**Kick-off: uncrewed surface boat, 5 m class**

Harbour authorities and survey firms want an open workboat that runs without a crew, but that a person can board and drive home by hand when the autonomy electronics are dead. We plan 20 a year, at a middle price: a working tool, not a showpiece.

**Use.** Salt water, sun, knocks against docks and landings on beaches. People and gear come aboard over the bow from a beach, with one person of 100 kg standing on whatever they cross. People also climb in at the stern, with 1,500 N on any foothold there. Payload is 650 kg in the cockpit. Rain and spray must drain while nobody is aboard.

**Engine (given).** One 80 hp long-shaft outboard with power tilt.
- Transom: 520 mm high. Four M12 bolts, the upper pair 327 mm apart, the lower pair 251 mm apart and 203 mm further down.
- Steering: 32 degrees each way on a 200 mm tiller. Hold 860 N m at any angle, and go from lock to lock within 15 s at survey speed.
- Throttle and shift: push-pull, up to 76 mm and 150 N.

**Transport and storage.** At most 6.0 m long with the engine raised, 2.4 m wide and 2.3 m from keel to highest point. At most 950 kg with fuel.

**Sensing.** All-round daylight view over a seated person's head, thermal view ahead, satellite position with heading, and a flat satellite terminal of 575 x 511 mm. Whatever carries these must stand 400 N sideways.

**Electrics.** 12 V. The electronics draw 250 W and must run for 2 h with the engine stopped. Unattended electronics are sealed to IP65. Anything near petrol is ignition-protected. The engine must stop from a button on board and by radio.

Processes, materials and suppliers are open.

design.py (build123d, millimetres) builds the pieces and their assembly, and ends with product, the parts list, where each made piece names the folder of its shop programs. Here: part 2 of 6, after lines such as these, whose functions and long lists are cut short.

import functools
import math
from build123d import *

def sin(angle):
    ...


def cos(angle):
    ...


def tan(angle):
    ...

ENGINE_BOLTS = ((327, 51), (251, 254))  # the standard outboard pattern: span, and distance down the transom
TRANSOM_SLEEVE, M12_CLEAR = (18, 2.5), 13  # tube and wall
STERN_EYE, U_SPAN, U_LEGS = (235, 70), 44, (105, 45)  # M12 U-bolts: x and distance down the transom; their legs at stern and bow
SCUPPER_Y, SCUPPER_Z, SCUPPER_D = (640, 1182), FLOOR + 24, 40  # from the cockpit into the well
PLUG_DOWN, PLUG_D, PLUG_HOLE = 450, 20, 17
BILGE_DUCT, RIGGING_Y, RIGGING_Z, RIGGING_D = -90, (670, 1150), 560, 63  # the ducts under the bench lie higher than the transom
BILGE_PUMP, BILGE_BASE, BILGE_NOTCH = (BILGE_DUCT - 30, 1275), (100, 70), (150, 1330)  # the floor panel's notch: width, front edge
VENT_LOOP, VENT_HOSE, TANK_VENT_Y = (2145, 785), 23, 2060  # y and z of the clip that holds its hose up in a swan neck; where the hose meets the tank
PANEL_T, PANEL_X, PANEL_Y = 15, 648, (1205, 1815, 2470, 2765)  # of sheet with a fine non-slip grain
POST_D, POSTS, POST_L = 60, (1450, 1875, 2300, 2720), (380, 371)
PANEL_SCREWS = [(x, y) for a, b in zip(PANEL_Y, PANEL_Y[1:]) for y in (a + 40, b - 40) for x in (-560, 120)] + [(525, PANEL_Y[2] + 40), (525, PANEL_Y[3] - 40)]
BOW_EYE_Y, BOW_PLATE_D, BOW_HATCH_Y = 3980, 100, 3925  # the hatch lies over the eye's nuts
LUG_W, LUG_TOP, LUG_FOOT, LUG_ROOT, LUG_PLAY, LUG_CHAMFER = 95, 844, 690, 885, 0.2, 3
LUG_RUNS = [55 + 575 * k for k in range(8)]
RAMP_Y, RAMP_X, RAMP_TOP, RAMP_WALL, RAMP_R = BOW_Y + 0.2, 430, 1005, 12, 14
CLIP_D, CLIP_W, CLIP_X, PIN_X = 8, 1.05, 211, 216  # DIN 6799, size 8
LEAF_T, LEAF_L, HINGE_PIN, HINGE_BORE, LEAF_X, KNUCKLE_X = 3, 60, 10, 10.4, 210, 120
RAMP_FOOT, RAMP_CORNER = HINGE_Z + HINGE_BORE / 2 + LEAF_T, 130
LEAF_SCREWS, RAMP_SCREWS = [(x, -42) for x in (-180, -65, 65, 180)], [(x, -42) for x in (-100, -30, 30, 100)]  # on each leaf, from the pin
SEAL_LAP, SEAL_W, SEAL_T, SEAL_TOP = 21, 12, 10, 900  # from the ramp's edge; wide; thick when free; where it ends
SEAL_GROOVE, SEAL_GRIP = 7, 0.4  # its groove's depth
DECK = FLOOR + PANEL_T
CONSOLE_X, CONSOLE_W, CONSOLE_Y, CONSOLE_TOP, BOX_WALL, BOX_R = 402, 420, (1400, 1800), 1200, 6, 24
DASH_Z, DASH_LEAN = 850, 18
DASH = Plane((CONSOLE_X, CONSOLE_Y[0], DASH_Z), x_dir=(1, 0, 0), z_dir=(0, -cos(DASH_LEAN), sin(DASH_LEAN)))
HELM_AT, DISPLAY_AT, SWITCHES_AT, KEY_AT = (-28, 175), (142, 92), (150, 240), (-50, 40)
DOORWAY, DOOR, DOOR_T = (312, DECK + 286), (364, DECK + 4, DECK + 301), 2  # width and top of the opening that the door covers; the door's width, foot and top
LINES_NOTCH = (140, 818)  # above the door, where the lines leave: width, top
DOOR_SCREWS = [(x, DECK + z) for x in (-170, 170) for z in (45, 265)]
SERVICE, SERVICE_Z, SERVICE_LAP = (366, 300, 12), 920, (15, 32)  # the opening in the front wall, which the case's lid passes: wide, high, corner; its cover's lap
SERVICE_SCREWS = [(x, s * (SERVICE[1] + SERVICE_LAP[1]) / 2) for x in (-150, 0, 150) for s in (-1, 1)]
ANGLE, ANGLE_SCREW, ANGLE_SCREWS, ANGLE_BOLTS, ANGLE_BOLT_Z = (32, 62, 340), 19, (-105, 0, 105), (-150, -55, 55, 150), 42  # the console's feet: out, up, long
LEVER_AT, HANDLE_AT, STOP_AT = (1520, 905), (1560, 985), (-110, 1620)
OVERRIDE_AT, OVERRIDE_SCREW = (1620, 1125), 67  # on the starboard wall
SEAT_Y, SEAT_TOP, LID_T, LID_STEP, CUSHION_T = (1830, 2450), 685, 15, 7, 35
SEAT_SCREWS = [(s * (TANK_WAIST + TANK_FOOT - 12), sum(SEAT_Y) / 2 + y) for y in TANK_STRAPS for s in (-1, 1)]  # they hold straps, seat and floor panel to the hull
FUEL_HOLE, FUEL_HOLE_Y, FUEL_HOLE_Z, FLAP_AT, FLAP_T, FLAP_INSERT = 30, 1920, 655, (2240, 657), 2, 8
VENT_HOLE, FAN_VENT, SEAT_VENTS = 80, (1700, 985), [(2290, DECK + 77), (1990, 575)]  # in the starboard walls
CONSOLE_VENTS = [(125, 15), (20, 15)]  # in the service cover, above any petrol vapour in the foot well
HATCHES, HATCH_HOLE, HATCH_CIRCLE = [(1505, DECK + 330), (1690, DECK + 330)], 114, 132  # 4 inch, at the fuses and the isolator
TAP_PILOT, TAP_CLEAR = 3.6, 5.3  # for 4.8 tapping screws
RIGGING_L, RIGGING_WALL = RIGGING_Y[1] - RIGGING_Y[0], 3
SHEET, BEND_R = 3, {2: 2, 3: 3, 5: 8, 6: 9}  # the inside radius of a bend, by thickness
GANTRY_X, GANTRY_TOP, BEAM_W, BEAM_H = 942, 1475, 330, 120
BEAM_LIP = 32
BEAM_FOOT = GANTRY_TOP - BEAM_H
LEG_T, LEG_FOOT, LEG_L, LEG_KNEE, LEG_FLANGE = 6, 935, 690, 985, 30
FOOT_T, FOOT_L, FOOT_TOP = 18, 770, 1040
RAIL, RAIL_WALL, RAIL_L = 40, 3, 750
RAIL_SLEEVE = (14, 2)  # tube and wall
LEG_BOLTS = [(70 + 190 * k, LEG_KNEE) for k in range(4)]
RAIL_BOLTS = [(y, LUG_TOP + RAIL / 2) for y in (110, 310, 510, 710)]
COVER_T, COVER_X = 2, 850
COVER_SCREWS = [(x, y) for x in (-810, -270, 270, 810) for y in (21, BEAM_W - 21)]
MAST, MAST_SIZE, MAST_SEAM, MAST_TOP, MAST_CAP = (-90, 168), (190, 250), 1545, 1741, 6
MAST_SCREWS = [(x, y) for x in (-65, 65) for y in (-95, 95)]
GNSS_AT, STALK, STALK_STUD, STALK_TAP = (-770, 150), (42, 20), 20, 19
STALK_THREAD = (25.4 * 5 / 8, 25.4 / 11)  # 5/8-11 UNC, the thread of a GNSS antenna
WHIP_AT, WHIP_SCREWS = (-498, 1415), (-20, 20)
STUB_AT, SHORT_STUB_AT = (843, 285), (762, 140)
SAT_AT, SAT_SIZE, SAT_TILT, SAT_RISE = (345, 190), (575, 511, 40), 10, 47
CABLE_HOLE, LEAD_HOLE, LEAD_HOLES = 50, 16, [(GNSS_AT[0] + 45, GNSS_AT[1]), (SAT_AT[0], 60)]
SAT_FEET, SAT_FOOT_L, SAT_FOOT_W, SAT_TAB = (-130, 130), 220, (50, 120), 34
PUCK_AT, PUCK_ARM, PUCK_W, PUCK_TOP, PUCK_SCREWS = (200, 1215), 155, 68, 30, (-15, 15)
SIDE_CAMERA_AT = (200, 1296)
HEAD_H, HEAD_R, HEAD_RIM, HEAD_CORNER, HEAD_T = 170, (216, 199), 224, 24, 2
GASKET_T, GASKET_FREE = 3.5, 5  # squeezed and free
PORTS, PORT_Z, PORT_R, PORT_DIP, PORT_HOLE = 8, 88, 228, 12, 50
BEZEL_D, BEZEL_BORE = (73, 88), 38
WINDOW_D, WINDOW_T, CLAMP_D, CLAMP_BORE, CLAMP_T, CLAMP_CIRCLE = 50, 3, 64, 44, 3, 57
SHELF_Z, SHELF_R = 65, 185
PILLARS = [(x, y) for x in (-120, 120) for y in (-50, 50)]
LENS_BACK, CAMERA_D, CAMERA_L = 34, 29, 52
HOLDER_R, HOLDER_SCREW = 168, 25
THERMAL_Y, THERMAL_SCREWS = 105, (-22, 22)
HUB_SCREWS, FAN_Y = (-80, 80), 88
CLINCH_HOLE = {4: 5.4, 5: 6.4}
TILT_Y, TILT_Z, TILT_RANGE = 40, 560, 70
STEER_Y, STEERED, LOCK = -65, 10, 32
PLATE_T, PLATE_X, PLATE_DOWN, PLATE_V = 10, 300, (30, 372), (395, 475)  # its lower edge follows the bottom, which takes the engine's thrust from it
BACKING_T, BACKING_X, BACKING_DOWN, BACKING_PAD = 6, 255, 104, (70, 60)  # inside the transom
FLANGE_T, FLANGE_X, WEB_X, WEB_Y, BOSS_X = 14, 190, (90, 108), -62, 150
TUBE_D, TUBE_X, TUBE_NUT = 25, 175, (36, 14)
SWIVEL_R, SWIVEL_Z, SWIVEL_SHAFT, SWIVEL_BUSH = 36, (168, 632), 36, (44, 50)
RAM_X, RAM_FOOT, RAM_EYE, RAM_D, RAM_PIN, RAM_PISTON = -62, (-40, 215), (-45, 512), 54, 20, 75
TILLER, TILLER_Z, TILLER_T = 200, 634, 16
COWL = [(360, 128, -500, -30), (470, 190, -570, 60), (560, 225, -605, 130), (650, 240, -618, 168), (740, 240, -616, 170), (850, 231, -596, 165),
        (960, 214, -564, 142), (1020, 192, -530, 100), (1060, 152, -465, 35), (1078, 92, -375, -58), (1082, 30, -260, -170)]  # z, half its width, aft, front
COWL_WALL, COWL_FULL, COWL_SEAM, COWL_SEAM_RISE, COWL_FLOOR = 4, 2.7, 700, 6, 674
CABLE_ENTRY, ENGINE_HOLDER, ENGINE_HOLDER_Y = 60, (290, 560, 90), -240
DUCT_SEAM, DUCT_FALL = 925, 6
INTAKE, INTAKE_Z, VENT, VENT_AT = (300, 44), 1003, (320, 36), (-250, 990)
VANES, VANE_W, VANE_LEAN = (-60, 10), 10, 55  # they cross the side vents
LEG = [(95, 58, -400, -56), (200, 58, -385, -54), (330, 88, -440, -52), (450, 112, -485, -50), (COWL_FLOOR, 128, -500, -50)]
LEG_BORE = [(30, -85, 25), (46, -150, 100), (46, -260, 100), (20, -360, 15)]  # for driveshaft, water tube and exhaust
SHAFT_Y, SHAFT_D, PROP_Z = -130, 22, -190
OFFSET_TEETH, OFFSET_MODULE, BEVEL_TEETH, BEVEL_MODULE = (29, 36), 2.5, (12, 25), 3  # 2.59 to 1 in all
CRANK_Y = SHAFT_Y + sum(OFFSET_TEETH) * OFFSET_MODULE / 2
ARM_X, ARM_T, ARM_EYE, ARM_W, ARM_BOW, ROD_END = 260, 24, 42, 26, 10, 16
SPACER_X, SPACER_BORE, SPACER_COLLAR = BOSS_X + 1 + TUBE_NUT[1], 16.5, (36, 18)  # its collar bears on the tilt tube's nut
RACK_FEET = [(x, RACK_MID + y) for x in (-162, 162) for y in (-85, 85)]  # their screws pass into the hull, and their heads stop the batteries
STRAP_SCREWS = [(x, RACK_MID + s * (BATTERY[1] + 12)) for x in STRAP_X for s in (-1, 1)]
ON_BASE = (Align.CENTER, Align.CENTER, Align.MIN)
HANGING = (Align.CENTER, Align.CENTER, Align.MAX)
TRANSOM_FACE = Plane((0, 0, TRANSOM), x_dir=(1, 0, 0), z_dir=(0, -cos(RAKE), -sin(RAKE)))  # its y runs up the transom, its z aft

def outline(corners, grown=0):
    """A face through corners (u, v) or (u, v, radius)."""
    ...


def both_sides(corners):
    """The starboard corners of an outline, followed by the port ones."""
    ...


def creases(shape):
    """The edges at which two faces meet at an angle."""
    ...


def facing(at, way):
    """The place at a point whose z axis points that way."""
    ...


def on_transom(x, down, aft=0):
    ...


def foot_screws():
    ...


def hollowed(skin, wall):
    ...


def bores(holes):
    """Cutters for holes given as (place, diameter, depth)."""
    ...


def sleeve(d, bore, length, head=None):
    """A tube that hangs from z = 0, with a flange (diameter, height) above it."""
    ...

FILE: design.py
def hinge_leaf(length, knuckles, screws, d):
    """A leaf that lies under the hinge's axis (x) and runs back along -y, with a curl for each (from, to)."""
    r, wrap = HINGE_BORE / 2, 270
    with BuildPart(mode=Mode.PRIVATE) as leaf:
        half = max(x for span in knuckles for x in span)
        with BuildSketch(Plane.XY.offset(-r)):
            add(outline(both_sides([(half, -length, 6), (half, -r - LEAF_T - 4)])))
            for a, b in knuckles:
                with Locations(((a + b) / 2, -length / 4)):
                    Rectangle(b - a, length / 2)
            with Locations(*screws):
                Circle(d / 2, mode=Mode.SUBTRACT)
        extrude(amount=-LEAF_T)
        for a, b in knuckles:
            with BuildSketch(Plane.XZ):
                with Locations(((a + b) / 2, -r - LEAF_T / 2)):
                    Rectangle(b - a, LEAF_T)
            revolve(axis=Axis.X, revolution_arc=wrap)
    return leaf.part


def make_sill_leaf():
    return hinge_leaf(LEAF_L, [(-LEAF_X, -KNUCKLE_X - 1), (KNUCKLE_X + 1, LEAF_X)], LEAF_SCREWS, 9)


def make_ramp_leaf():
    return hinge_leaf(LEAF_L, [(-KNUCKLE_X, KNUCKLE_X)], RAMP_SCREWS, 9)


def make_hinge_pin():
    with BuildPart() as pin:
        Cylinder(HINGE_PIN / 2, 2 * PIN_X)
        chamfer(pin.edges().filter_by(GeomType.CIRCLE), 1)
        with Locations((0, 0, CLIP_X), (0, 0, -CLIP_X)):
            Cylinder(HINGE_PIN / 2, CLIP_W, mode=Mode.SUBTRACT)
            Cylinder(CLIP_D / 2, CLIP_W)
    return pin.part


def ramp_lap(lap, r, top):
    """A U that lies so far inside the ramp's edge."""
    return outline(both_sides([(RAMP_X - lap, RAMP_FOOT + lap, r), (RAMP_X - lap, top)]))


def seal_outline(grip=0, top=SEAL_TOP):
    outer, inner = SEAL_LAP - grip / 2, SEAL_LAP + SEAL_W + grip / 2
    with BuildSketch(mode=Mode.PRIVATE) as seal:
        add(ramp_lap(outer, RAMP_CORNER - outer, top))
        add(ramp_lap(inner, RAMP_CORNER - inner, top), mode=Mode.SUBTRACT)
    return seal.sketch


def groove_outline():
    with BuildSketch(mode=Mode.PRIVATE) as groove:
        add(seal_outline(top=SEAL_TOP + SEAL_W / 2))
        fillet(groove.vertices().group_by(Axis.Y)[-1], SEAL_W / 2 - 0.5)
    return groove.sketch


def make_ramp_seal():
    with BuildPart() as seal:
        extrude(seal_outline(SEAL_GRIP), SEAL_T, dir=(0, 0, 1))
    return seal.part


def floor_outline(k):
    start, end, (wide, front) = PANEL_Y[k] + 2, PANEL_Y[k + 1] - 2, BILGE_NOTCH
    side = [(PANEL_X, start, 15), (PANEL_X, end, 15)]
    port, starboard = (BILGE_PUMP[0] + s * wide / 2 for s in (-1, 1))
    return outline(both_sides(side) + ([] if k else [(port, start, 10), (port, front, 15), (starboard, front, 15), (starboard, start, 10)]))


def floor_holes(k):
    """(x, y, diameter): the screws that pass into the hull, and pilots for what stands on it."""
    through = [*((*at, 7) for at in PANEL_SCREWS), *((CONSOLE_X + x, y, 7) for x, y in RACK_FEET), *((*at, 9) for at in foot_screws()), *((CONSOLE_X + x, y, 9) for x, y in SEAT_SCREWS)]
    return [hole for hole in [*through, *((CONSOLE_X + x, y, TAP_PILOT) for x, y in STRAP_SCREWS)] if PANEL_Y[k] < hole[1] < PANEL_Y[k + 1]]


def floor_panel(k):
    return plate(floor_outline(k), PANEL_T, floor_holes(k))


def make_aft_floor_panel():
    return floor_panel(0)


def make_middle_floor_panel():
    return floor_panel(1)


def make_bow_floor_panel():
    return floor_panel(2)


def box_moulding(side):
    """A rounded box as wide as the console, from its side view."""
    with BuildPart(mode=Mode.PRIVATE) as box:
        extrude(Plane.YZ.offset(CONSOLE_X) * outline(side), CONSOLE_W / 2, both=True)
        fillet(creases(box.part), BOX_R)
    return box.part


@functools.cache
def console_skin():
    (aft, front), foot, r = CONSOLE_Y, DECK - BOX_R - 2, BOX_R + 2
    return box_moulding([(aft, foot, r), (front, foot, r), (front, CONSOLE_TOP, 80),
                         (aft + (CONSOLE_TOP - DASH_Z) * tan(DASH_LEAN), CONSOLE_TOP, 40), (aft, DASH_Z, 80)])


def on_dash(at, x=0, y=0):
    return DASH.location * Pos(at[0] + x, at[1] + y)


def on_side(y, z):
    """A place on the starboard wall of console or seat."""
    return Plane((CONSOLE_X + CONSOLE_W / 2, y, z), x_dir=(0, 1, 0), z_dir=(1, 0, 0)).location


def hatch_screws():
    return [(HATCH_CIRCLE / 2 * cos(a), HATCH_CIRCLE / 2 * sin(a)) for a in range(45, 360, 90)]


LEVER, OVERRIDE = on_side(*LEVER_AT), on_side(*OVERRIDE_AT)
FRONT = Plane((CONSOLE_X, CONSOLE_Y[1], SERVICE_Z), x_dir=(-1, 0, 0), z_dir=(0, 1, 0)).location
HANDLE = Plane((CONSOLE_X - CONSOLE_W / 2, *HANDLE_AT), x_dir=(0, 0, 1), z_dir=(-1, 0, 0)).location
STOP = Pos(CONSOLE_X + STOP_AT[0], STOP_AT[1], CONSOLE_TOP)


@functools.cache
def console_screws():
    """Where screws hold each fitting on the console."""
    return {"helm": [on_dash(HELM_AT, *at) for at in helm_screws()],
            "dash": [on_dash(at, 0, s * reach) for at, reach in ((DISPLAY_AT, 52), (SWITCHES_AT, 62)) for s in (-1, 1)] + [on_dash(KEY_AT, s * 52) for s in (-1, 1)],
            "side": [LEVER * Pos(s * 75, -30) for s in (-1, 1)] + [HANDLE * Pos(s * 75) for s in (-1, 1)] + [OVERRIDE * Pos(s * OVERRIDE_SCREW) for s in (-1, 1)]
            + [on_side(*hatch) * Pos(*at) for hatch in HATCHES for at in hatch_screws()]}


def console_feet():
    """The places of the two angles; x points away from the console."""
    return [Pos(CONSOLE_X + s * CONSOLE_W / 2, sum(CONSOLE_Y) / 2, DECK) * Rot(0, 0, 90 - 90 * s) for s in (-1, 1)]


def angle_bolts():
    return [facing((0, y, ANGLE_BOLT_Z), (1, 0, 0)) for y in ANGLE_BOLTS]


def console_bolts():
    return [foot * bolt for foot in console_feet() for bolt in angle_bolts()]


def door_screws():
    return [facing((CONSOLE_X + x, CONSOLE_Y[0], z), (0, -1, 0)) for x, z in DOOR_SCREWS]


def service_screws():
    return [FRONT * Pos(*at) for at in SERVICE_SCREWS]


def doorway():
    (wide, top), (notch, head) = DOORWAY, LINES_NOTCH
    return outline(both_sides([(wide / 2, DECK - 20), (wide / 2, top, 15), (notch / 2, top, 8), (notch / 2, head, 15)]))


def console_holes():
    depth = BOX_WALL + 16
    return [*[(place, 5.5, 12) for places in console_screws().values() for place in places], *[(place, 8.5, 12) for place in console_bolts()],
            *[(place, FLAP_INSERT, 12) for place in door_screws() + service_screws()], (on_side(*FAN_VENT), VENT_HOLE, 12),
            (on_dash(HELM_AT), 50, depth), *[(place, 25, depth) for place in (*map(on_dash, (DISPLAY_AT, SWITCHES_AT, KEY_AT)), LEVER, OVERRIDE)], (STOP, 22.3, depth)]


def make_console():
    with BuildPart() as console:
        add(console_skin())
        add(hollowed(console_skin(), BOX_WALL), mode=Mode.SUBTRACT)
        split(bisect_by=Plane.XY.offset(DECK), keep=Keep.TOP)
        extrude(Plane.XZ.offset(1 - CONSOLE_Y[0]) * Pos(CONSOLE_X, 0) * doorway(), BOX_WALL + 2, dir=(0, 1, 0), mode=Mode.SUBTRACT)
        extrude(FRONT * Pos(0, 0, 1) * rectangle(*SERVICE), BOX_WALL + 2, dir=(0, -1, 0), mode=Mode.SUBTRACT)
        add(bores([*console_holes(), *[(on_side(*at), HATCH_HOLE, BOX_WALL + 1) for at in HATCHES]]), mode=Mode.SUBTRACT)
    return console.part


def service_outline():
    return rectangle(*(size + 2 * lap for size, lap in zip(SERVICE, SERVICE_LAP)), 20)


def service_holes():
    return [*((*at, 6.5) for at in SERVICE_SCREWS), *((*at, VENT_HOLE) for at in CONSOLE_VENTS)]


def make_service_cover():
    return plate(service_outline(), BOX_WALL, service_holes())


def make_console_door():
    """Its y is the boat's z."""
    wide, foot, top = DOOR
    return plate(outline(both_sides([(wide / 2, foot, 8), (wide / 2, top, 8)])), DOOR_T, [(x, z, 6.5) for x, z in DOOR_SCREWS])


def make_console_foot():
    """Its slots take up the scatter of the moulding's width."""
    (out, up, long), m = ANGLE, SHEET / 2
    with BuildPart() as foot:
        extrude(Plane.XZ * strip([(m, up), (m, m), (out, m)]), long / 2, both=True)
        with BuildSketch():
            with Locations(*[(ANGLE_SCREW, y) for y in ANGLE_SCREWS]):
                SlotOverall(13, 9)
        extrude(amount=SHEET, mode=Mode.SUBTRACT)
        add(bores([(bolt * Pos(0, 0, SHEET), 9, 5) for bolt in angle_bolts()]), mode=Mode.SUBTRACT)
    return foot.part


@functools.cache
def seat_skin():
    r = BOX_R + 2
    return box_moulding([(SEAT_Y[0], DECK, r), (SEAT_Y[1], DECK, r), (SEAT_Y[1], SEAT_TOP + r, r), (SEAT_Y[0], SEAT_TOP + r, r)])


def flap_screws():
    return [facing((CONSOLE_X + s * CONSOLE_W / 2, *FLAP_AT), (s, 0, 0)) for s in (-1, 1)]


def seat_bushes():
    """For the fuel hose and the vent hose."""
    return [on_side(y, FUEL_HOLE_Z) for y in (FUEL_HOLE_Y, TANK_VENT_Y)]


def seat_holes():
    return [*[(facing((CONSOLE_X + x, y, DECK), (0, 0, -1)), 9, 12) for x, y in SEAT_SCREWS], *[(on_side(*at), VENT_HOLE, 12) for at in SEAT_VENTS],
            *[(place, FLAP_INSERT, 12) for place in flap_screws()], *[(place, FUEL_HOLE, 12) for place in seat_bushes()]]


def make_seat_box():
    with BuildPart() as seat:
        add(seat_skin())
        add(hollowed(seat_skin(), BOX_WALL), mode=Mode.SUBTRACT)
        split(bisect_by=Plane.XY.offset(SEAT_TOP), keep=Keep.BOTTOM)
        add(bores(seat_holes()), mode=Mode.SUBTRACT)
    return seat.part


def lid_outline(inset):
    half, long = CONSOLE_W / 2 - inset, (SEAT_Y[1] - SEAT_Y[0]) / 2 - inset
    return outline(both_sides([(half, -long, BOX_R + 2 - inset), (half, long, BOX_R + 2 - inset)]))


def make_seat_lid():
    with BuildPart() as lid:
        extrude(lid_outline(0), LID_T - LID_STEP, dir=(0, 0, 1))
        extrude(lid_outline(BOX_WALL + 1), LID_STEP, dir=(0, 0, -1))  # this step sits in the box
    return lid.part


def make_cushion():
    """A flap on each side holds it and the lid down."""
    y, z = FLAP_AT[0] - sum(SEAT_Y) / 2, FLAP_AT[1] - (SEAT_TOP + LID_T - LID_STEP)
    flap = plate(Pos(y, z / 2) * rectangle(60, 30 - z, 8), FLAP_T, [(y, z, 5.5)])
    with BuildPart() as cushion:
        extrude(lid_outline(0), CUSHION_T, dir=(0, 0, 1))
        fillet(cushion.edges().group_by(Axis.Z)[-1], 16)
        add([across(0, 0, x) * flap for x in (CONSOLE_W / 2, -CONSOLE_W / 2 - FLAP_T)])
    return cushion.part


def make_floor_post(length):
    """It is pressed through the floor onto the keel, and welded all round at the floor's face, where the seam is dressed flush."""
    with BuildPart() as post:
        Cylinder(POST_D / 2, length, align=HANGING)
    return post.part


def make_side_post(length, mitre):
    """It is pressed through the floor until its foot lies flat on the bottom, and welded like a floor post."""
    with BuildPart() as post:
        with BuildSketch(Plane.XY.offset(POST_D / 2)):
            Circle(POST_D / 2)
        extrude(amount=-length - POST_D)
        split(bisect_by=Plane((0, 0, 0), z_dir=(sin(mitre), 0, cos(mitre))), keep=Keep.BOTTOM)
        split(bisect_by=Plane((0, 0, -length), z_dir=(sin(mitre), 0, -cos(mitre))), keep=Keep.BOTTOM)
    return post.part


def make_scupper_tube():
    return pipe(SCUPPER_D, RIGGING_WALL, SCUPPER_Y[1] - SCUPPER_Y[0])


def make_rigging_tube():
    with BuildPart() as tube:
        Cylinder(RIGGING_D / 2, RIGGING_L)
        Cylinder(RIGGING_D / 2 - RIGGING_WALL, RIGGING_L, mode=Mode.SUBTRACT)
    return tube.part


def strip(corners, t=SHEET):
    """The section of bent sheet, from the corners of its middle line."""
    with BuildSketch(mode=Mode.PRIVATE) as section:
        with BuildLine():
            FilletPolyline(*corners, radius=BEND_R[t] + t / 2)
        trace(line_width=t)
    return section.sketch


def flange(start, end, up, corners, t=SHEET):
    """A flange on the edge from start to end of a sheet's underside. Seen from up, it stands to the edge's right; corners are (out, up) of its middle line."""
    along = Vector(end) - Vector(start)
    plane = Plane(start, x_dir=along.cross(Vector(up)), z_dir=-along)
    return Solid.extrude((plane * strip([(-1, t / 2), *corners], t)).face(), along)


def plate(face, t, holes):
    """A flat piece with holes (x, y, diameter)."""
    with BuildPart(mode=Mode.PRIVATE) as flat:
        with BuildSketch():
            add(face)
            for x, y, d in holes:
                with Locations((x, y)):
                    Circle(d / 2, mode=Mode.SUBTRACT)
        extrude(amount=t)
    return flat.part


def disc(d):
    return Face(Wire.make_circle(d / 2))


def rectangle(w, h, r=0, grown=0):
    return outline(both_sides([(w / 2, -h / 2, r), (w / 2, h / 2, r)]), grown)


def sat_foot_screws():
    return [(SAT_AT[0] + x, SAT_AT[1] - 25 + y) for x in SAT_FEET for y in (-80, 80)]


def make_gantry_beam():
    m, low, top = SHEET / 2, BEAM_FOOT + SHEET / 2, GANTRY_TOP - SHEET / 2
    on_top = [(*MAST, CABLE_HOLE), (*GNSS_AT, 11), (*STUB_AT, 12.5), (*SHORT_STUB_AT, 12.5), *[(*at, LEAD_HOLE) for at in LEAD_HOLES],
              *[(x, y, 5.5) for x, y in sat_foot_screws()]]
    with BuildPart() as beam:
        extrude(Plane.YZ * strip([(BEAM_LIP, low), (m, low), (m, top), (BEAM_W - m, top), (BEAM_W - m, low), (BEAM_W - BEAM_LIP, low)]), GANTRY_X - LEG_T, both=True)
        add(bores([*[(Pos(x, y, GANTRY_TOP), d, 5) for x, y, d in on_top],
                   *[(facing((x, y, BEAM_FOOT), (0, 0, -1)), CLINCH_HOLE[5], 5) for x, y in COVER_SCREWS],
                   *[(facing((WHIP_AT[0], 0, WHIP_AT[1] + z), (0, -1, 0)), CLINCH_HOLE[5], 5) for z in WHIP_SCREWS]]), mode=Mode.SUBTRACT)
    return beam.part


def make_beam_cover():
    return plate(Pos(0, BEAM_W / 2) * rectangle(2 * COVER_X, BEAM_W - 16, 8), COVER_T, [(x, y, 6.5) for x, y in COVER_SCREWS])


def gantry_leg(fitting):
    """The port leg, with its outer face on x = 0 and two holes for a fitting at (y, z)."""
    bend, low, high = BEND_R[LEG_T] + LEG_T, FOOT_TOP + 6, BEAM_FOOT - 2
    knee, shoulder = Vector(0, LEG_L, LEG_KNEE), Vector(0, BEAM_W, GANTRY_TOP)
    rise = (shoulder - knee).normalized()
    inward = rise.cross(Vector(-1, 0, 0))
    edges = [(Vector(0, bend, high), Vector(0, bend, low), Vector(0, 1, 0)), (knee + rise * 90 + inward * bend, knee + rise * 430 + inward * bend, inward)]
    with BuildPart(mode=Mode.PRIVATE) as leg:
        extrude(Plane.YZ * outline([(0, LEG_FOOT, 3), (LEG_L, LEG_FOOT, 3), (knee.Y, knee.Z, 20), (shoulder.Y, shoulder.Z), (0, GANTRY_TOP)]), LEG_T, dir=(1, 0, 0))
        for start, end, inside in edges:
            middle = Plane((start + end) / 2, x_dir=inside, z_dir=(1, 0, 0))
            with Locations(middle):
                Box(3 * bend, (end - start).length + 2 * LEG_T, 20, align=(Align.MAX, Align.CENTER, Align.CENTER), mode=Mode.SUBTRACT)
                with Locations((0, (end - start).length / 2 + LEG_T / 2), (0, -(end - start).length / 2 - LEG_T / 2)):
                    Cylinder(LEG_T / 2, 20, mode=Mode.SUBTRACT)  # bend relief
            add(flange(start, end, (1, 0, 0), [(bend - LEG_T / 2, LEG_T / 2), (bend - LEG_T / 2, LEG_FLANGE)], LEG_T))
        add(bores([(facing((0, y, z), (-1, 0, 0)), d, LEG_T + 2) for y, z, d in [*[(*at, 9) for at in LEG_BOLTS], *[(fitting[0] + y, fitting[1], 5.5) for y in PUCK_SCREWS]]]), mode=Mode.SUBTRACT)
    return leg.part


def make_port_leg():
    return gantry_leg(SIDE_CAMERA_AT)


def make_starboard_leg():
    return mirror(gantry_leg(PUCK_AT), Plane.YZ)


def foot_outline():
    return outline([(0, LUG_TOP, 3), (FOOT_L, LUG_TOP, 3), (FOOT_L, FOOT_TOP, 10), (0, FOOT_TOP, 10)])


def foot_holes():
    return [(y, z, 9) for y, z in LEG_BOLTS + RAIL_BOLTS]


def make_foot_plate():
    """Film-faced marine plywood; its x is the boat's y, and its y the boat's z."""
    return plate(foot_outline(), FOOT_T, foot_holes())


def rail_holes(side):
    """Four bolts enter from outboard and two from above, each through a sleeve."""
    bolts = [*[facing((side * RAIL / 2, y, 0), (side, 0, 0)) for y, _ in RAIL_BOLTS], *[Pos(0, y, RAIL / 2) for y in LUG_RUNS[:2]]]
    return [hole for place in bolts for hole in ((place, 9.5, RAIL + 5), (place, RAIL_SLEEVE[0] + 0.2, RAIL_WALL + 7))]


def make_rail_sleeve():
    """It keeps a bolt from crushing the rail."""
    return pipe(*RAIL_SLEEVE, RAIL - RAIL_WALL)


def foot_rail(side):
    with BuildPart(mode=Mode.PRIVATE) as rail:
        with BuildSketch(Plane.XZ):
            RectangleRounded(RAIL, RAIL, RAIL_WALL + 1)
            RectangleRounded(RAIL - 2 * RAIL_WALL, RAIL - 2 * RAIL_WALL, 1, mode=Mode.SUBTRACT)
        extrude(amount=-RAIL_L)
        add(bores(rail_holes(side)), mode=Mode.SUBTRACT)
    return rail.part


def make_port_rail():
    return foot_rail(-1)


def make_starboard_rail():
    return foot_rail(1)


def mast_half(w, l, h):
    """Two walls of a box w x l; a second copy, turned half round, closes it."""
    with BuildPart(mode=Mode.PRIVATE) as half:
        extrude(strip([(w / 2, (SHEET - l) / 2), ((SHEET - w) / 2, (SHEET - l) / 2), ((SHEET - w) / 2, l / 2 - SHEET)]), h, dir=(0, 0, 1))
    return half.part


def make_pedestal_base():
    return mast_half(*MAST_SIZE, MAST_SEAM + 20 - GANTRY_TOP)


def make_pedestal_sleeve():
    return mast_half(*(size + 2 * SHEET + 0.4 for size in MAST_SIZE), MAST_TOP - MAST_SEAM)


def cap_holes():
    return [(Pos(x, y, MAST_CAP), 5, MAST_CAP + 6, {"tap": 6, "tap_depth": MAST_CAP + 2}) for x, y in MAST_SCREWS]


def cap_blank():
    return plate(rectangle(*(size + 20 for size in MAST_SIZE), 10), MAST_CAP, [(0, 0, CABLE_HOLE)])


def make_pedestal_cap():
    with BuildPart() as cap:
        add(cap_blank())
        with Locations(*MAST_SCREWS):
            Hole(3)
    return cap.part


def make_panel_foot():
    """A saddle along y whose ends rise to the satellite panel's tilted back."""
    (narrow, wide), end, m = SAT_FOOT_W, SAT_FOOT_L / 2, SHEET / 2
    top = lambda y: (y, SAT_RISE - y * tan(SAT_TILT) - m / cos(SAT_TILT))
    with BuildPart(mode=Mode.PRIVATE) as flare:  # only the taller, aft end widens
        extrude(Plane.XZ * outline(both_sides([(narrow / 2, 9), (wide / 2, 54), (wide / 2, 120)])), 200, dir=(0, -1, 0))
        Box(narrow, 400, 240)
    with BuildPart() as foot:
        extrude(Plane.YZ * strip([top(-end - SAT_TAB), top(-end), (-end, m), (end, m), top(end), top(end + SAT_TAB)]), wide / 2, both=True)
        add(flare.part, mode=Mode.INTERSECT)
        add(bores([*[(Pos(0, y, SHEET), CLINCH_HOLE[5], 5) for y in (-80, 80)], *[(place, 5.5, 5) for place in foot_tabs()]]), mode=Mode.SUBTRACT)
    return foot.part


def foot_tabs():
    """Where the panel's screws pass the top of a foot's tabs."""
    return [Pos(0, 0, SAT_RISE) * Rot(-SAT_TILT, 0, 0) * Pos(0, s * (SAT_FOOT_L / 2 + 22)) for s in (-1, 1)]


def make_puck_bracket():
    m = LEG_T / 2
    with BuildPart() as bracket:
        extrude(Plane.XZ * strip([(-m, -18), (-m, PUCK_TOP - m), (-PUCK_ARM - 22, PUCK_TOP - m)], LEG_T), PUCK_W / 2, both=True)
        add(bores([(Pos(-PUCK_ARM, 0, PUCK_TOP), 12.5, LEG_T + 2), *[(facing((0, y, 0), (1, 0, 0)), 5.5, LEG_T + 2) for y in PUCK_SCREWS]]), mode=Mode.SUBTRACT)
    return bracket.part

def make_antenna_stalk():
    """Tapped M10 below, with the antenna's stud above."""
    (d, high), top, r = STALK, STALK[1] + STALK_STUD, STALK_THREAD[0] / 2
    return turned([(0, STALK_TAP + 6.55), (4.25, STALK_TAP + 4), (4.25, STALK_TAP), (5, STALK_TAP), (5, 0), (d / 2, 0), (d / 2, high), (r, high), (r, top - 1.5), (r - 1.5, top), (0, top)])


def head_line():
    """The inside of the head's shell as (radius, height) corners, from the axis to the rim."""
    return [(0, HEAD_H - HEAD_T), (HEAD_R[1] - HEAD_T, HEAD_H - HEAD_T, HEAD_CORNER - HEAD_T), (HEAD_R[0] - HEAD_T, GASKET_T, 2 * HEAD_T), (HEAD_RIM, GASKET_T)]


@functools.cache
def head_outside():
    with BuildPart(mode=Mode.PRIVATE) as head:
        revolve(Plane.XZ * offset(outline([(-50, head_line()[0][1]), *head_line()[1:3], (HEAD_RIM + 20, GASKET_T), (HEAD_RIM + 20, -9), (-50, -9)]), HEAD_T, mode=Mode.PRIVATE)
                .intersect(Pos(HEAD_RIM / 2, HEAD_H + GASKET_T) * rectangle(HEAD_RIM, 2 * HEAD_H)).face(), Axis.Z)
    return head.part


PORT_TURNS = [Rot(0, 0, k * 360 / PORTS) for k in range(PORTS)]
PORT = Plane((PORT_R, 0, PORT_Z - 4), x_dir=(0, 1, 0), z_dir=(cos(PORT_DIP), 0, -sin(PORT_DIP))).location  # a bezel's face


def head_holes():
    wall = (HEAD_R[0] + HEAD_R[1]) / 2
    return [*[(turn * facing((wall + 3, 0, PORT_Z), (1, 0, 0)), PORT_HOLE, 30) for turn in PORT_TURNS],
            *[(Pos(x, y, HEAD_H), 5.5, 8) for x, y in PILLARS], *[(Pos(x, THERMAL_Y, HEAD_H), 5.5, 8) for x in THERMAL_SCREWS], (Pos(0, THERMAL_Y, HEAD_H), 12, 8)]


def make_head_shell():
    with BuildPart() as shell:
        add(head_outside())
        revolve(Plane.XZ * outline([*head_line()[:3], (HEAD_RIM + 5, GASKET_T), (HEAD_RIM + 5, 0), (0, 0)]), Axis.Z, mode=Mode.SUBTRACT)
        add(bores(head_holes()), mode=Mode.SUBTRACT)
    return shell.part


def clamp_screws():
    return [(CLAMP_CIRCLE / 2 * cos(a), CLAMP_CIRCLE / 2 * sin(a)) for a in (90, 210, 330)]


def make_port_bezel():
    """Drawn where it sits on the head's +x side."""
    with BuildPart() as bezel:
        with Locations(PORT):
            Cone(BEZEL_D[1] / 2, BEZEL_D[0] / 2, 34, align=HANGING)
        fillet(bezel.edges().filter_by(GeomType.CIRCLE).sort_by(SortBy.RADIUS)[0], 2.5)
        add(Pos(0.15, 0, 0) * head_outside(), mode=Mode.SUBTRACT)
        with Locations(facing((HEAD_R[1] + 1, 0, PORT_Z), (1, 0, 0))):
            Cylinder(PORT_HOLE / 2 - 0.25, 14, align=ON_BASE)
        with Locations(PORT):
            Cylinder(BEZEL_BORE / 2, 60, align=HANGING, mode=Mode.SUBTRACT)
            Cylinder(WINDOW_D / 2 + 0.25, WINDOW_T + 0.5, align=HANGING, mode=Mode.SUBTRACT)
            with Locations(*clamp_screws()):
                Cylinder(0.85, 7.5, align=HANGING, mode=Mode.SUBTRACT)
        with BuildSketch(Plane(PORT)):  # groove for the O-ring 42 x 2.5
            Circle(24.1)
            Circle(20.6, mode=Mode.SUBTRACT)
        extrude(amount=-WINDOW_T - 1.9, mode=Mode.SUBTRACT)
    return bezel.part


def make_clamp_ring():
    return plate(disc(CLAMP_D), CLAMP_T, [(0, 0, CLAMP_BORE), *[(x, y, 2.5) for x, y in clamp_screws()]])


def make_camera_holder():
    """A foot on the shelf and a ring round the camera, drawn on the head's +x side."""
    shelf = SHELF_Z + SHEET
    with BuildPart() as holder:
        with BuildSketch(Plane.XY.offset(shelf)):
            with Locations((HOLDER_R, 0)):
                RectangleRounded(22, 2 * HOLDER_SCREW + 12, 5)
        extrude(amount=4)
        with Locations((HOLDER_R, 0, shelf)):
            Box(16, 22, 24, align=ON_BASE)
        with Locations(PORT * Pos(0, 0, -LENS_BACK - 16)):
            Cylinder(CAMERA_D / 2 + 3.5, 22, align=HANGING)
            Cylinder(CAMERA_D / 2 + 0.1, 90, mode=Mode.SUBTRACT)
        with Locations(*[(HOLDER_R, s * HOLDER_SCREW, shelf + 4) for s in (-1, 1)]):
            Hole(2.25, 5)
    return holder.part


def holder_screws():
    return [(turn * Pos(HOLDER_R, s * HOLDER_SCREW)).position for turn in PORT_TURNS for s in (-1, 1)]


def fan_screws():
    return [(s * 25, FAN_Y + s * 25) for s in (-1, 1)]


def make_head_floor():
    return plate(disc(2 * HEAD_RIM), SHEET, [(0, 0, 32.2), (0, -165, 12.2), *[(x, y, 6.6) for x, y in MAST_SCREWS], *[(x, y, CLINCH_HOLE[5]) for x, y in PILLARS]])


def make_head_gasket():
    return plate(disc(2 * HEAD_RIM), GASKET_FREE, [(0, 0, 2 * HEAD_R[0] - 10)])


def make_camera_shelf():
    vents = [(0, FAN_Y, 56), (0, -FAN_Y, 56), *[(s * 70, t * 105, 30) for s in (-1, 1) for t in (-1, 1)]]
    clinches = [*[(p.X, p.Y) for p in holder_screws()], *fan_screws(), *[(x, 0) for x in HUB_SCREWS]]
    return plate(disc(2 * SHELF_R), SHEET, [*vents, *[(x, y, 5.5) for x, y in PILLARS], *[(x, y, CLINCH_HOLE[4]) for x, y in clinches]])


def module(l, w, h, hole=4.5, fins=0, sockets=0):
    """A bought box l x w x h that stands on z = 0, with a screw lug at each end, and sockets on top or, under cooling fins, on its -y side."""
    with BuildPart(mode=Mode.PRIVATE) as box:
        with BuildSketch():
            RectangleRounded(l, w, 4)
        extrude(amount=h)
        with BuildSketch():
            RectangleRounded(l + 28, min(w, 30), 4)
            with GridLocations(l + 14, 0, 2, 1):
                Circle(hole / 2, mode=Mode.SUBTRACT)
        extrude(amount=3)
        if fins:
            with Locations((0, 0, h)), GridLocations((l - 14) / fins, 0, fins, 1):
                Box((l - 14) / fins * 0.6, w, h / 2, mode=Mode.SUBTRACT)
        if sockets:
            with Locations(Location((0, -w / 2, h / 4), (90, 0, 0)) if fins else Pos(0, 0, h)), GridLocations((l - 10) / sockets, 0, sockets, 1):
                Box(min(12, (l - 10) / sockets - 2), 9, 24, mode=Mode.SUBTRACT)
    return box.part


def turned(corners):
    """A solid of revolution about z from (radius, height) corners."""
    with BuildPart(mode=Mode.PRIVATE) as part:
        revolve(Plane.XZ * outline(corners), Axis.Z)
    return part.part


def make_camera():
    return turned([(0, -CAMERA_L), (CAMERA_D / 2 - 1, -CAMERA_L), (CAMERA_D / 2, 1 - CAMERA_L), (CAMERA_D / 2, -0.5), (CAMERA_D / 2 - 0.5, 0), (11, 0), (9, -3), (6, -3), (0, -1)])


def make_window():
    return plate(disc(WINDOW_D), WINDOW_T, [])


def make_camera_hub():
    return module(2 * HUB_SCREWS[1] - 14, 80, 32, sockets=10)


def make_fan():
    with BuildPart() as fan:
        add(plate(rectangle(60, 60, 4), 15, [(0, 0, 56), *[(x, y, 4.4) for x in (-25, 25) for y in (-25, 25)]]))
        Cylinder(13, 14, align=ON_BASE)
        with Locations((0, 0, 8)), PolarLocations(20, 7):
            Box(18, 14, 1.2, rotation=(35, 0, 0))
    return fan.part


def make_thermal_camera():
    with BuildPart() as camera:
        with Locations((0, 0, 62)):
            Box(192, 150, 100)
        fillet(camera.edges(), 46)
        Cylinder(36, 20, align=ON_BASE)
        with Locations(facing((0, 75, 62), (0, 1, 0))):  # its window looks ahead
            Cylinder(24, 10, mode=Mode.SUBTRACT)
        with Locations(*[(x, 0) for x in THERMAL_SCREWS]):
            Cylinder(2.5, 12, align=ON_BASE, mode=Mode.SUBTRACT)
        add(ring(57.2, 64.2, 1.9), mode=Mode.SUBTRACT)  # groove for the O-ring 58 x 2.5
    return camera.part


def make_gnss_antenna():
    """Two antennas under one dome give place and heading; the dome's rim laps over the base."""
    r = STALK_THREAD[0] / 2
    return turned([(0, 22), (r, 22), (r, 0), (34, 0, 4), (52, 46, 30), (168, 77, 4), (170, 88), (176, 88, 1), (176, 94, 3), (150, 150, 22), (0, 162)])


def make_whip_antenna():
    """Its base stands on z = 0 of the beam's face; y runs up."""
    with BuildPart() as whip:
        with Locations((0, 5, 0)):
            Box(40, 76, 12, align=ON_BASE)
        fillet(whip.edges().filter_by(Axis.Z), 8)
        add(facing((0, 30, 17), (0, 1, 0)) * turned([(0, 0), (16, 0, 3), (16, 45, 20), (5, 76), (2.2, 80), (1.6, 485), (3.5, 487, 1), (3.5, 495, 2), (0, 495)]))
        with Locations(*[(0, y, 12) for y in WHIP_SCREWS]):
            CounterBoreHole(2.75, 5.5, 6)
    return whip.part


def make_stub_antenna():
    return turned([(0, -16), (6, -16), (6, 0), (21, 0), (21, 40), (18, 46), (18, 208), (22, 211), (22, 226, 4), (0, 228)])


def make_short_antenna():
    return turned([(0, -16), (6, -16), (6, 0), (20, 0), (20, 88, 5), (0, 88)])


def make_puck_antenna():
    return turned([(0, -16), (6, -16), (6, 0), (16, 0), (18, 14, 6), (56, 28, 20), (74, 56, 8), (58, 72, 25), (0, 76)])


def make_side_camera():
    with BuildPart() as camera:
        with BuildSketch():
            SlotOverall(54, 34)
        extrude(amount=14)
        Cylinder(10, 75, align=ON_BASE)
        with Locations((0, 0, 92)):
            Sphere(27)
        with Locations(*[(x, 0) for x in PUCK_SCREWS]):
            Cylinder(2.5, 12, align=ON_BASE, mode=Mode.SUBTRACT)
    return camera.part


def sat_sockets():
    return [(x, (Rot(SAT_TILT, 0, 0) * Pos(0, 0, -SAT_RISE) * tab).position.Y - 25) for x in SAT_FEET for tab in foot_tabs()]


def make_satellite_panel():
    w, l, h = SAT_SIZE
    with BuildPart() as panel:
        for z, inset in ((0, 60), (h - 14, 0)):
            with BuildSketch(Plane.XY.offset(z)):
                RectangleRounded(w - 2 * inset, l - 2 * inset, 20)
        loft(ruled=True)
        extrude(panel.faces().sort_by(Axis.Z)[-1], 14)
        fillet(panel.edges().group_by(Axis.Z)[-1], 6)
        with BuildSketch(Plane.XY.offset(h - 13)):  # the seam between radome and back
            RectangleRounded(w + 2, l + 2, 20)
            RectangleRounded(w - 5, l - 5, 17.5, mode=Mode.SUBTRACT)
        extrude(amount=3, mode=Mode.SUBTRACT)
        with Locations(*sat_sockets()):
            Cylinder(2.5, 12, align=ON_BASE, mode=Mode.SUBTRACT)
    return panel.part


ENGINE = Pos(0, STEER_Y, 0) * Rot(0, 0, STEERED)
PROP_AXIS = facing((0, SHAFT_Y, PROP_Z), (0, -1, 0))  # z runs aft from the bevel gears' apex
RAM = Plane((0, *RAM_FOOT), x_dir=(1, 0, 0), z_dir=(0, RAM_EYE[0] - RAM_FOOT[0], RAM_EYE[1] - RAM_FOOT[1])).location


def across(y, z, x=0):
    """A place whose z axis points to starboard."""
    return Plane((x, y, z), x_dir=(0, 1, 0), z_dir=(1, 0, 0)).location


def rod(d, start, end, at=Location()):
    return at * Pos(0, 0, start) * Solid.make_cylinder(d / 2, end - start)


def ring(bore, d, height):
    return plate(disc(d), height, [(0, 0, bore)])


def pipe(d, wall, length):
    with BuildPart(mode=Mode.PRIVATE) as tube:
        Cylinder(d / 2, length, align=HANGING)
        Cylinder(d / 2 - wall, length, align=HANGING, mode=Mode.SUBTRACT)
    return tube.part


def even(rows, count=20):
    """Rows at even steps, on curves that pass through the given ones and never overshoot them."""
    steps = [math.hypot(b[0] - a[0], max(abs(v - u) for u, v in zip(a[1:], b[1:]))) for a, b in zip(rows, rows[1:])]
    rates = [[(v - u) / h for u, v in zip(a, b)] for a, b, h in zip(rows, rows[1:], steps)]
    slopes = [rates[0], *([2 * p * q / (p + q) if p * q > 0 else 0 for p, q in zip(a, b)] for a, b in zip(rates, rates[1:])), rates[-1]]
    out = []
    for i in range(count):
        s, k = i * sum(steps) / (count - 1), 0
        while k < len(steps) - 1 and s > steps[k]:
            s, k = s - steps[k], k + 1
        t, h = s / steps[k], steps[k]
        out.append([(1 + 2 * t) * (1 - t) ** 2 * a + t * (1 - t) ** 2 * h * p + t * t * (3 - 2 * t) * b + t * t * (t - 1) * h * q
                    for a, b, p, q in zip(rows[k], rows[k + 1], slopes[k], slopes[k + 1])])
    return out


def egg(z, half, aft, front, full):
    """A level section: an ellipse if full is 2."""
    reach = lambda a: (abs(cos(a)) ** full + abs(sin(a)) ** full) ** (-1 / full)
    points = [Vector(half * reach(a) * sin(a), (aft + front + (front - aft) * reach(a) * cos(a)) / 2, z) for a in range(8, 368, 15)]
    return Wire([Edge.make_spline(points, periodic=True, parameters=list(range(len(points) + 1)))])


def upright(rows, full, wall=0, count=9):
    """A smooth solid through rows (z, half its width, aft, front), drawn in by wall."""
    return Solid.make_loft([egg(z, half - wall, aft + wall, front - wall, full) for z, half, aft, front in even(rows, count)])


def transom_bolts(rows):
    """(x, distance down, diameter) of the holes for the stern eyes and for these rows of engine bolts."""
    starboard = [*((span / 2, down) for span, down in rows), *((STERN_EYE[0], STERN_EYE[1] + s * U_SPAN / 2) for s in (-1, 1))]
    return [(s * x, down, M12_CLEAR) for x, down in starboard for s in (-1, 1)]


def make_transom_plate():
    """Drawn on the transom's face, with a notch for the drain plug."""
    side, keel = PLATE_V
    edge = [(25, 25 - PLUG_DOWN, 20), (25, -keel, 6), (PLATE_X, -side, 20), (PLATE_X, -PLATE_DOWN[0], 15)]
    return plate(outline(both_sides(edge)), PLATE_T, [(x, -down, d) for x, down, d in transom_bolts(ENGINE_BOLTS)])


def make_backing_plate():
    """Its y runs down the transom's inside; it spreads the pull of the upper bolts over the well's skin, which the well's floor ties forward."""
    holes = transom_bolts(ENGINE_BOLTS[:1])
    return plate(outline(both_sides([(BACKING_X, PLATE_DOWN[0], 10), (BACKING_X, BACKING_DOWN, 10)])), BACKING_T, holes)


def make_backing_pad():
    """It passes the well's hatch."""
    return plate(rectangle(*BACKING_PAD, 10), BACKING_T, [(0, 0, M12_CLEAR)])


def make_bow_eye_plate():
    return plate(disc(BOW_PLATE_D), BACKING_T, [(0, s * U_SPAN / 2, M12_CLEAR) for s in (-1, 1)])


def make_transom_sleeve(length):
    return pipe(*TRANSOM_SLEEVE, length)


@functools.cache
def clamp_bracket():
    (top, bottom), (inner, outer) = (PLATE_DOWN[0] + 4, PLATE_DOWN[1] - 4), WEB_X
    heel, throat = (on_transom(0, down, PLATE_T).position for down in (bottom, -3))
    with BuildPart(mode=Mode.PRIVATE) as bracket:
        extrude(Plane.YZ.offset(inner) * outline([(heel.Y, heel.Z), (throat.Y, throat.Z), (TILT_Y + 42, throat.Z, 6), (TILT_Y + 30, TILT_Z + 32, 26), (TILT_Y - 45, TILT_Z + 32, 40),
                                                  (WEB_Y, TILT_Z - 45, 50), (WEB_Y, heel.Z + 25, 25), (heel.Y - 60, heel.Z - 12, 20)]), outer - inner, dir=(1, 0, 0))
        extrude(TRANSOM_FACE.offset(PLATE_T) * outline([(inner, -bottom), (FLANGE_X - 35, -bottom, 15), (FLANGE_X, -top - 110, 60), (FLANGE_X, -top, 15), (inner, -top)]), FLANGE_T, dir=TRANSOM_FACE.z_dir)
        add(rod(56, inner, BOSS_X, across(TILT_Y, TILT_Z)))
        add([rod(TUBE_D + 6, 0, 200, across(TILT_Y, TILT_Z)), rod(RAM_PIN + 0.1, 0, 200, across(*RAM_FOOT)),
             *[rod(10, 0, outer, across(WEB_Y + 16 + 14 * k, 300 - 5 * k * k)) for k in range(4)],
             *bores([(on_transom(span / 2, down, PLATE_T + FLANGE_T), M12_CLEAR, FLANGE_T + 1) for span, down in ENGINE_BOLTS])], mode=Mode.SUBTRACT)
    return bracket.part


def make_starboard_clamp_bracket():
    return clamp_bracket()


def make_port_clamp_bracket():
    return mirror(clamp_bracket(), Plane.YZ)


def make_tilt_bush():
    return sleeve(TUBE_D + 6, TUBE_D + 0.1, BOSS_X - WEB_X[0], (46, 1.8))


def make_tilt_tube():
    """With its two nuts; its 7/8-14 ends are left plain."""
    with BuildPart() as tube:
        Cylinder(TUBE_D / 2, 2 * TUBE_X)
        with BuildSketch(*[Plane.XY.offset(s * (SPACER_X - TUBE_NUT[1] / 2)) for s in (-1, 1)]):
            RegularPolygon(TUBE_NUT[0] / 2, 6, major_radius=False)
        extrude(amount=TUBE_NUT[1] / 2, both=True)
        Hole(ROD_END / 2 + 0.1)
    return tube.part


def make_swivel_bracket():
    half, (bottom, top), (bush_d, bush_l), (eye_y, eye_z) = WEB_X[0] - 2, SWIVEL_Z, SWIVEL_BUSH, RAM_EYE
    shaft = Pos(0, STEER_Y)
    with BuildPart() as bracket:
        extrude(Plane.YZ * outline([(WEB_Y, TILT_Z - 26, 8), (TILT_Y + 26, TILT_Z - 26, 25), (TILT_Y + 26, TILT_Z + 26, 22), (WEB_Y, TILT_Z + 46, 15)]), half, both=True)
        extrude(Plane.YZ * outline([(STEER_Y, 300), (STEER_Y + SWIVEL_R, 300), (-14, TILT_Z), (STEER_Y, TILT_Z)]), 14, both=True)
        for x in (-half, RAM_X + 14):  # a cheek on each side of the ram's eye
            extrude(Plane.YZ.offset(x) * outline([(WEB_Y, eye_z - 20, 15), (eye_y + 20, eye_z - 20, 15), (eye_y + 34, TILT_Z), (WEB_Y, TILT_Z)]), 12, dir=(1, 0, 0))
        add(rod(2 * SWIVEL_R, bottom, top, shaft))
        add([rod(SWIVEL_SHAFT + 4, bottom, top, shaft), rod(bush_d, bottom, bottom + bush_l, shaft), rod(bush_d, top - bush_l, top, shaft),
             rod(TUBE_D, -half, half, across(TILT_Y, TILT_Z)), rod(RAM_PIN, -half, RAM_X + 26, across(*RAM_EYE))], mode=Mode.SUBTRACT)
    return bracket.part


def make_trim_ram_pin():
    return rod(RAM_PIN, 2 - WEB_X[0], RAM_X + 26)


def make_swivel_bush():
    return sleeve(SWIVEL_BUSH[0], SWIVEL_SHAFT + 0.1, SWIVEL_BUSH[1], (60, 1.9))


def make_trim_ram():
    """Barrel, pump and motor, drawn along the ram from its lower pin; trimmed right in, the piston sits on the barrel's floor and takes the thrust."""
    with BuildPart() as ram:
        extrude(Plane.XZ.offset(-16) * Pos(0, 18) * rectangle(170, 70, 10), 36, dir=(0, 1, 0))
        for x, height in ((RAM_X, 245), (-RAM_X, 200)):
            add(Pos(x, 0) * turned([(0, -17), (RAM_D / 2, -17, 6), (RAM_D / 2, height, 5), (0, height)]))
        add([rod(RAM_PIN, *span, across(0, 0)) for span in ((-WEB_X[1], RAM_X), (-RAM_X, WEB_X[1]))])
        add([rod(RAM_D - 8, RAM_PISTON, 225, Pos(RAM_X, 0)), rod(20.1, RAM_PISTON, 245, Pos(RAM_X, 0))], mode=Mode.SUBTRACT)
    return ram.part


def make_trim_ram_rod():
    length = math.dist(RAM_FOOT, RAM_EYE)
    with BuildPart() as piston:
        add([rod(RAM_D - 8.1, RAM_PISTON, RAM_PISTON + 25, Pos(RAM_X, 0)), rod(20, RAM_PISTON, length, Pos(RAM_X, 0)), rod(RAM_PIN + 14, -12, 12, across(0, length, RAM_X))])
        add(rod(RAM_PIN + 0.1, -12, 12, across(0, length, RAM_X)), mode=Mode.SUBTRACT)
    return piston.part


def make_steering_shaft():
    with BuildPart() as shaft:
        with BuildSketch(Plane.XY.offset(TILLER_Z)):
            add(outline(both_sides([(30, 0), (16, TILLER)])))
            Circle(SWIVEL_R)
            with Locations((0, TILLER)):
                Circle(16)
                Circle(5.05, mode=Mode.SUBTRACT)
        extrude(amount=TILLER_T)
        add(rod(SWIVEL_SHAFT, SWIVEL_Z[0] - 34, COWL_FLOOR - 6))
    return shaft.part


def make_driveshaft_housing():
    """The leg, with the yokes and mounts by which it hangs on the steering shaft."""
    foot = SWIVEL_Z[0] - 34
    with BuildPart() as leg:
        add(upright(LEG, 2.4, count=5))
        extrude(Plane.XY.offset(foot) * outline(both_sides([(34, 40, 34), (72, -110, 60), (72, -230, 80), (40, -290)])), 32, dir=(0, 0, 1))
        extrude(Plane.XY.offset(TILLER_Z + TILLER_T) * outline(both_sides([(32, 36, 30), (50, -90)])), COWL_FLOOR - 6 - TILLER_Z - TILLER_T, dir=(0, 0, 1))
        extrude(Plane.XY.offset(LEG[0][0]) * outline(both_sides(LEG_BORE)), COWL_FLOOR - LEG[0][0], dir=(0, 0, 1), mode=Mode.SUBTRACT)
        add(rod(SWIVEL_SHAFT, foot, COWL_FLOOR), mode=Mode.SUBTRACT)
    return leg.part


@functools.cache
def cowl_shell():
    """Below its floor the cowl's front is a wedge, which clears the brackets at either lock."""
    wedge = lambda y, z: Solid.extrude((Plane.XY.offset(z) * outline(both_sides([(0, y), (400, y - 400 * tan(LOCK)), (400, 400)]))).face(), (0, 0, -400))
    room = [(z - COWL_WALL * (z > 1000) + COWL_WALL * (z < 400), *sizes) for z, *sizes in COWL]
    with BuildPart(mode=Mode.PRIVATE) as inside:
        add(upright(room, COWL_FULL, COWL_WALL + 1, 20))
        add(wedge(-75, COWL_FLOOR), mode=Mode.SUBTRACT)
    with BuildPart(mode=Mode.PRIVATE) as shell:
        add(upright(COWL, COWL_FULL, count=20))
        add([wedge(-70, COWL_FLOOR - COWL_WALL), inside.part], mode=Mode.SUBTRACT)
    return shell.part


SEAM = Plane((0, 0, COWL_SEAM), z_dir=(0, -sin(COWL_SEAM_RISE), cos(COWL_SEAM_RISE)))
DUCT = Plane((0, 0, DUCT_SEAM), z_dir=(0, sin(DUCT_FALL), cos(DUCT_FALL)))


def lens(length, height):
    """An opening with pointed ends."""
    with BuildSketch(mode=Mode.PRIVATE) as opening:
        with BuildLine():
            ThreePointArc((-length / 2, 0), (0, 0.7 * height), (length / 2, 0))
            ThreePointArc((-length / 2, 0), (0, -0.3 * height), (length / 2, 0))
        make_face()
    return opening.sketch


def make_lower_cowl():
    with BuildPart() as cowl:
        add(cowl_shell())
        split(bisect_by=SEAM, keep=Keep.BOTTOM)
        add(upright([*LEG[:-1], (COWL_FLOOR + 2, *LEG[-1][1:])], 2.4, wall=-2, count=5), mode=Mode.SUBTRACT)
        extrude(Plane.XZ.offset(560) * Pos(0, 595) * rectangle(110, 26, 10), 100, dir=(0, -1, 0), mode=Mode.SUBTRACT)  # the latch's recess
        extrude(Plane.XZ.offset(-60) * Pos(CABLE_ENTRY, COWL_FLOOR + 19) * rectangle(84, 26, 12), 150, dir=(0, 1, 0), mode=Mode.SUBTRACT)  # cables and fuel
    return cowl.part


def make_top_cowl():
    with BuildPart() as cowl:
        add(cowl_shell())
        split(bisect_by=SEAM, keep=Keep.TOP)
        split(bisect_by=DUCT, keep=Keep.BOTTOM)
    return cowl.part


def make_air_duct_cover():
    with BuildPart() as cover:
        add(cowl_shell())
        split(bisect_by=DUCT, keep=Keep.TOP)
        extrude(Plane.XZ.offset(440) * Pos(0, INTAKE_Z) * lens(*INTAKE), 200, dir=(0, -1, 0), mode=Mode.SUBTRACT)
        with BuildSketch(Plane.YZ * Pos(*VENT_AT) * Rot(0, 0, -DUCT_FALL)):
            add(lens(*VENT))
            with Locations(*[(x, 0) for x in VANES]):
                Rectangle(VANE_W, 4 * VENT[1], rotation=-VANE_LEAN, mode=Mode.SUBTRACT)
        extrude(amount=300, both=True, mode=Mode.SUBTRACT)
    return cover.part


def make_powerhead():
    """Engine holder, block, head, cam cover, intake, starter and control unit; pistons and valve train are left out."""
    base, top, crank = COWL_FLOOR + 32, 975, Pos(0, CRANK_Y)
    with BuildPart() as head:
        extrude(Plane.XY.offset(COWL_FLOOR) * Pos(0, ENGINE_HOLDER_Y) * rectangle(*ENGINE_HOLDER), base - COWL_FLOOR, dir=(0, 0, 1))
        extrude(Plane.XY.offset(base) * outline(both_sides([(88, 32, 50), (88, -130, 30), (62, -160, 20), (62, -270), (100, -270, 8), (100, -390, 8), (82, -390), (76, -445, 25)])), top - base, dir=(0, 0, 1))
        for k in range(4):
            with BuildLine():
                FilletPolyline((90, -330, base + 42 + 62 * k), (150, -330, base + 42 + 62 * k), (150, -90, base + 42 + 62 * k), radius=45)
            with BuildSketch(Plane.YZ.offset(90)):
                with Locations((-330, base + 42 + 62 * k)):
                    Circle(21)
            sweep()
        extrude(Plane.XY.offset(base + 12) * Pos(140, -70) * rectangle(74, 90, 24), 246, dir=(0, 0, 1))  # plenum
        add([rod(80, base, base + 210, Pos(-112, -20)), rod(68, -170, -50, across(-205, base + 50))])  # starter, oil filter
        with Locations((0, 47, base + 130)):
            Box(120, 50, 170)
        add([rod(110, base + 20, top - 20, crank), rod(48.1, base - 5, top, crank), rod(82, COWL_FLOOR, base - 4, crank), rod(100, COWL_FLOOR, base - 4, Pos(0, SHAFT_Y))], mode=Mode.SUBTRACT)
    return head.part


def make_crankshaft():
    """With its drive gear and flywheel."""
    base = COWL_FLOOR + 32
    with BuildPart() as crank:
        add([rod(48, COWL_FLOOR + 6, 980), rod(OFFSET_TEETH[0] * OFFSET_MODULE - 0.4, COWL_FLOOR + 6, base - 4.2), turned([(0, 975.2), (40, 975.2), (40, 981), (112, 981), (112, 992), (96, 992), (96, 1008, 6), (0, 1008)])])
        add([rod(92, 0, 13, Pos(0, 7 if k in (0, 1, 6, 7) else -7, base + 26 + 29 * k)) for k in range(8)])  # webs
    return crank.part


def make_driveshaft():
    """With the pinion at its foot and the driven gear at its head."""
    small, large = (n * BEVEL_MODULE / 2 for n in BEVEL_TEETH)
    gear, top = OFFSET_TEETH[1] * OFFSET_MODULE / 2, COWL_FLOOR + 27.8
    return turned([(0, PROP_Z + 0.65 * large), (0.65 * small - 0.3, PROP_Z + 0.65 * large), (small - 0.3, PROP_Z + large), (small - 0.3, PROP_Z + large + 12), (SHAFT_D / 2, PROP_Z + large + 12),
                   (SHAFT_D / 2, top - 22), (gear, top - 22), (gear, top), (0, top)])


def bevel_gear(way):
    """The (radius, z) corners of a gear on the propeller shaft, from its small end to its back."""
    small, large = (n * BEVEL_MODULE / 2 for n in BEVEL_TEETH)
    return [(r, way * z) for r, z in ((0.65 * large, 0.65 * small), (large, small), (large, small + 6), (20, small + 6), (20, 30.8))]


def splines(play):
    with BuildSketch(mode=Mode.PRIVATE) as section:
        Circle(11 + play)
        with PolarLocations(11, 15):
            Rectangle(3 + 2 * play, 2.2 + 2 * play)
    return section.sketch
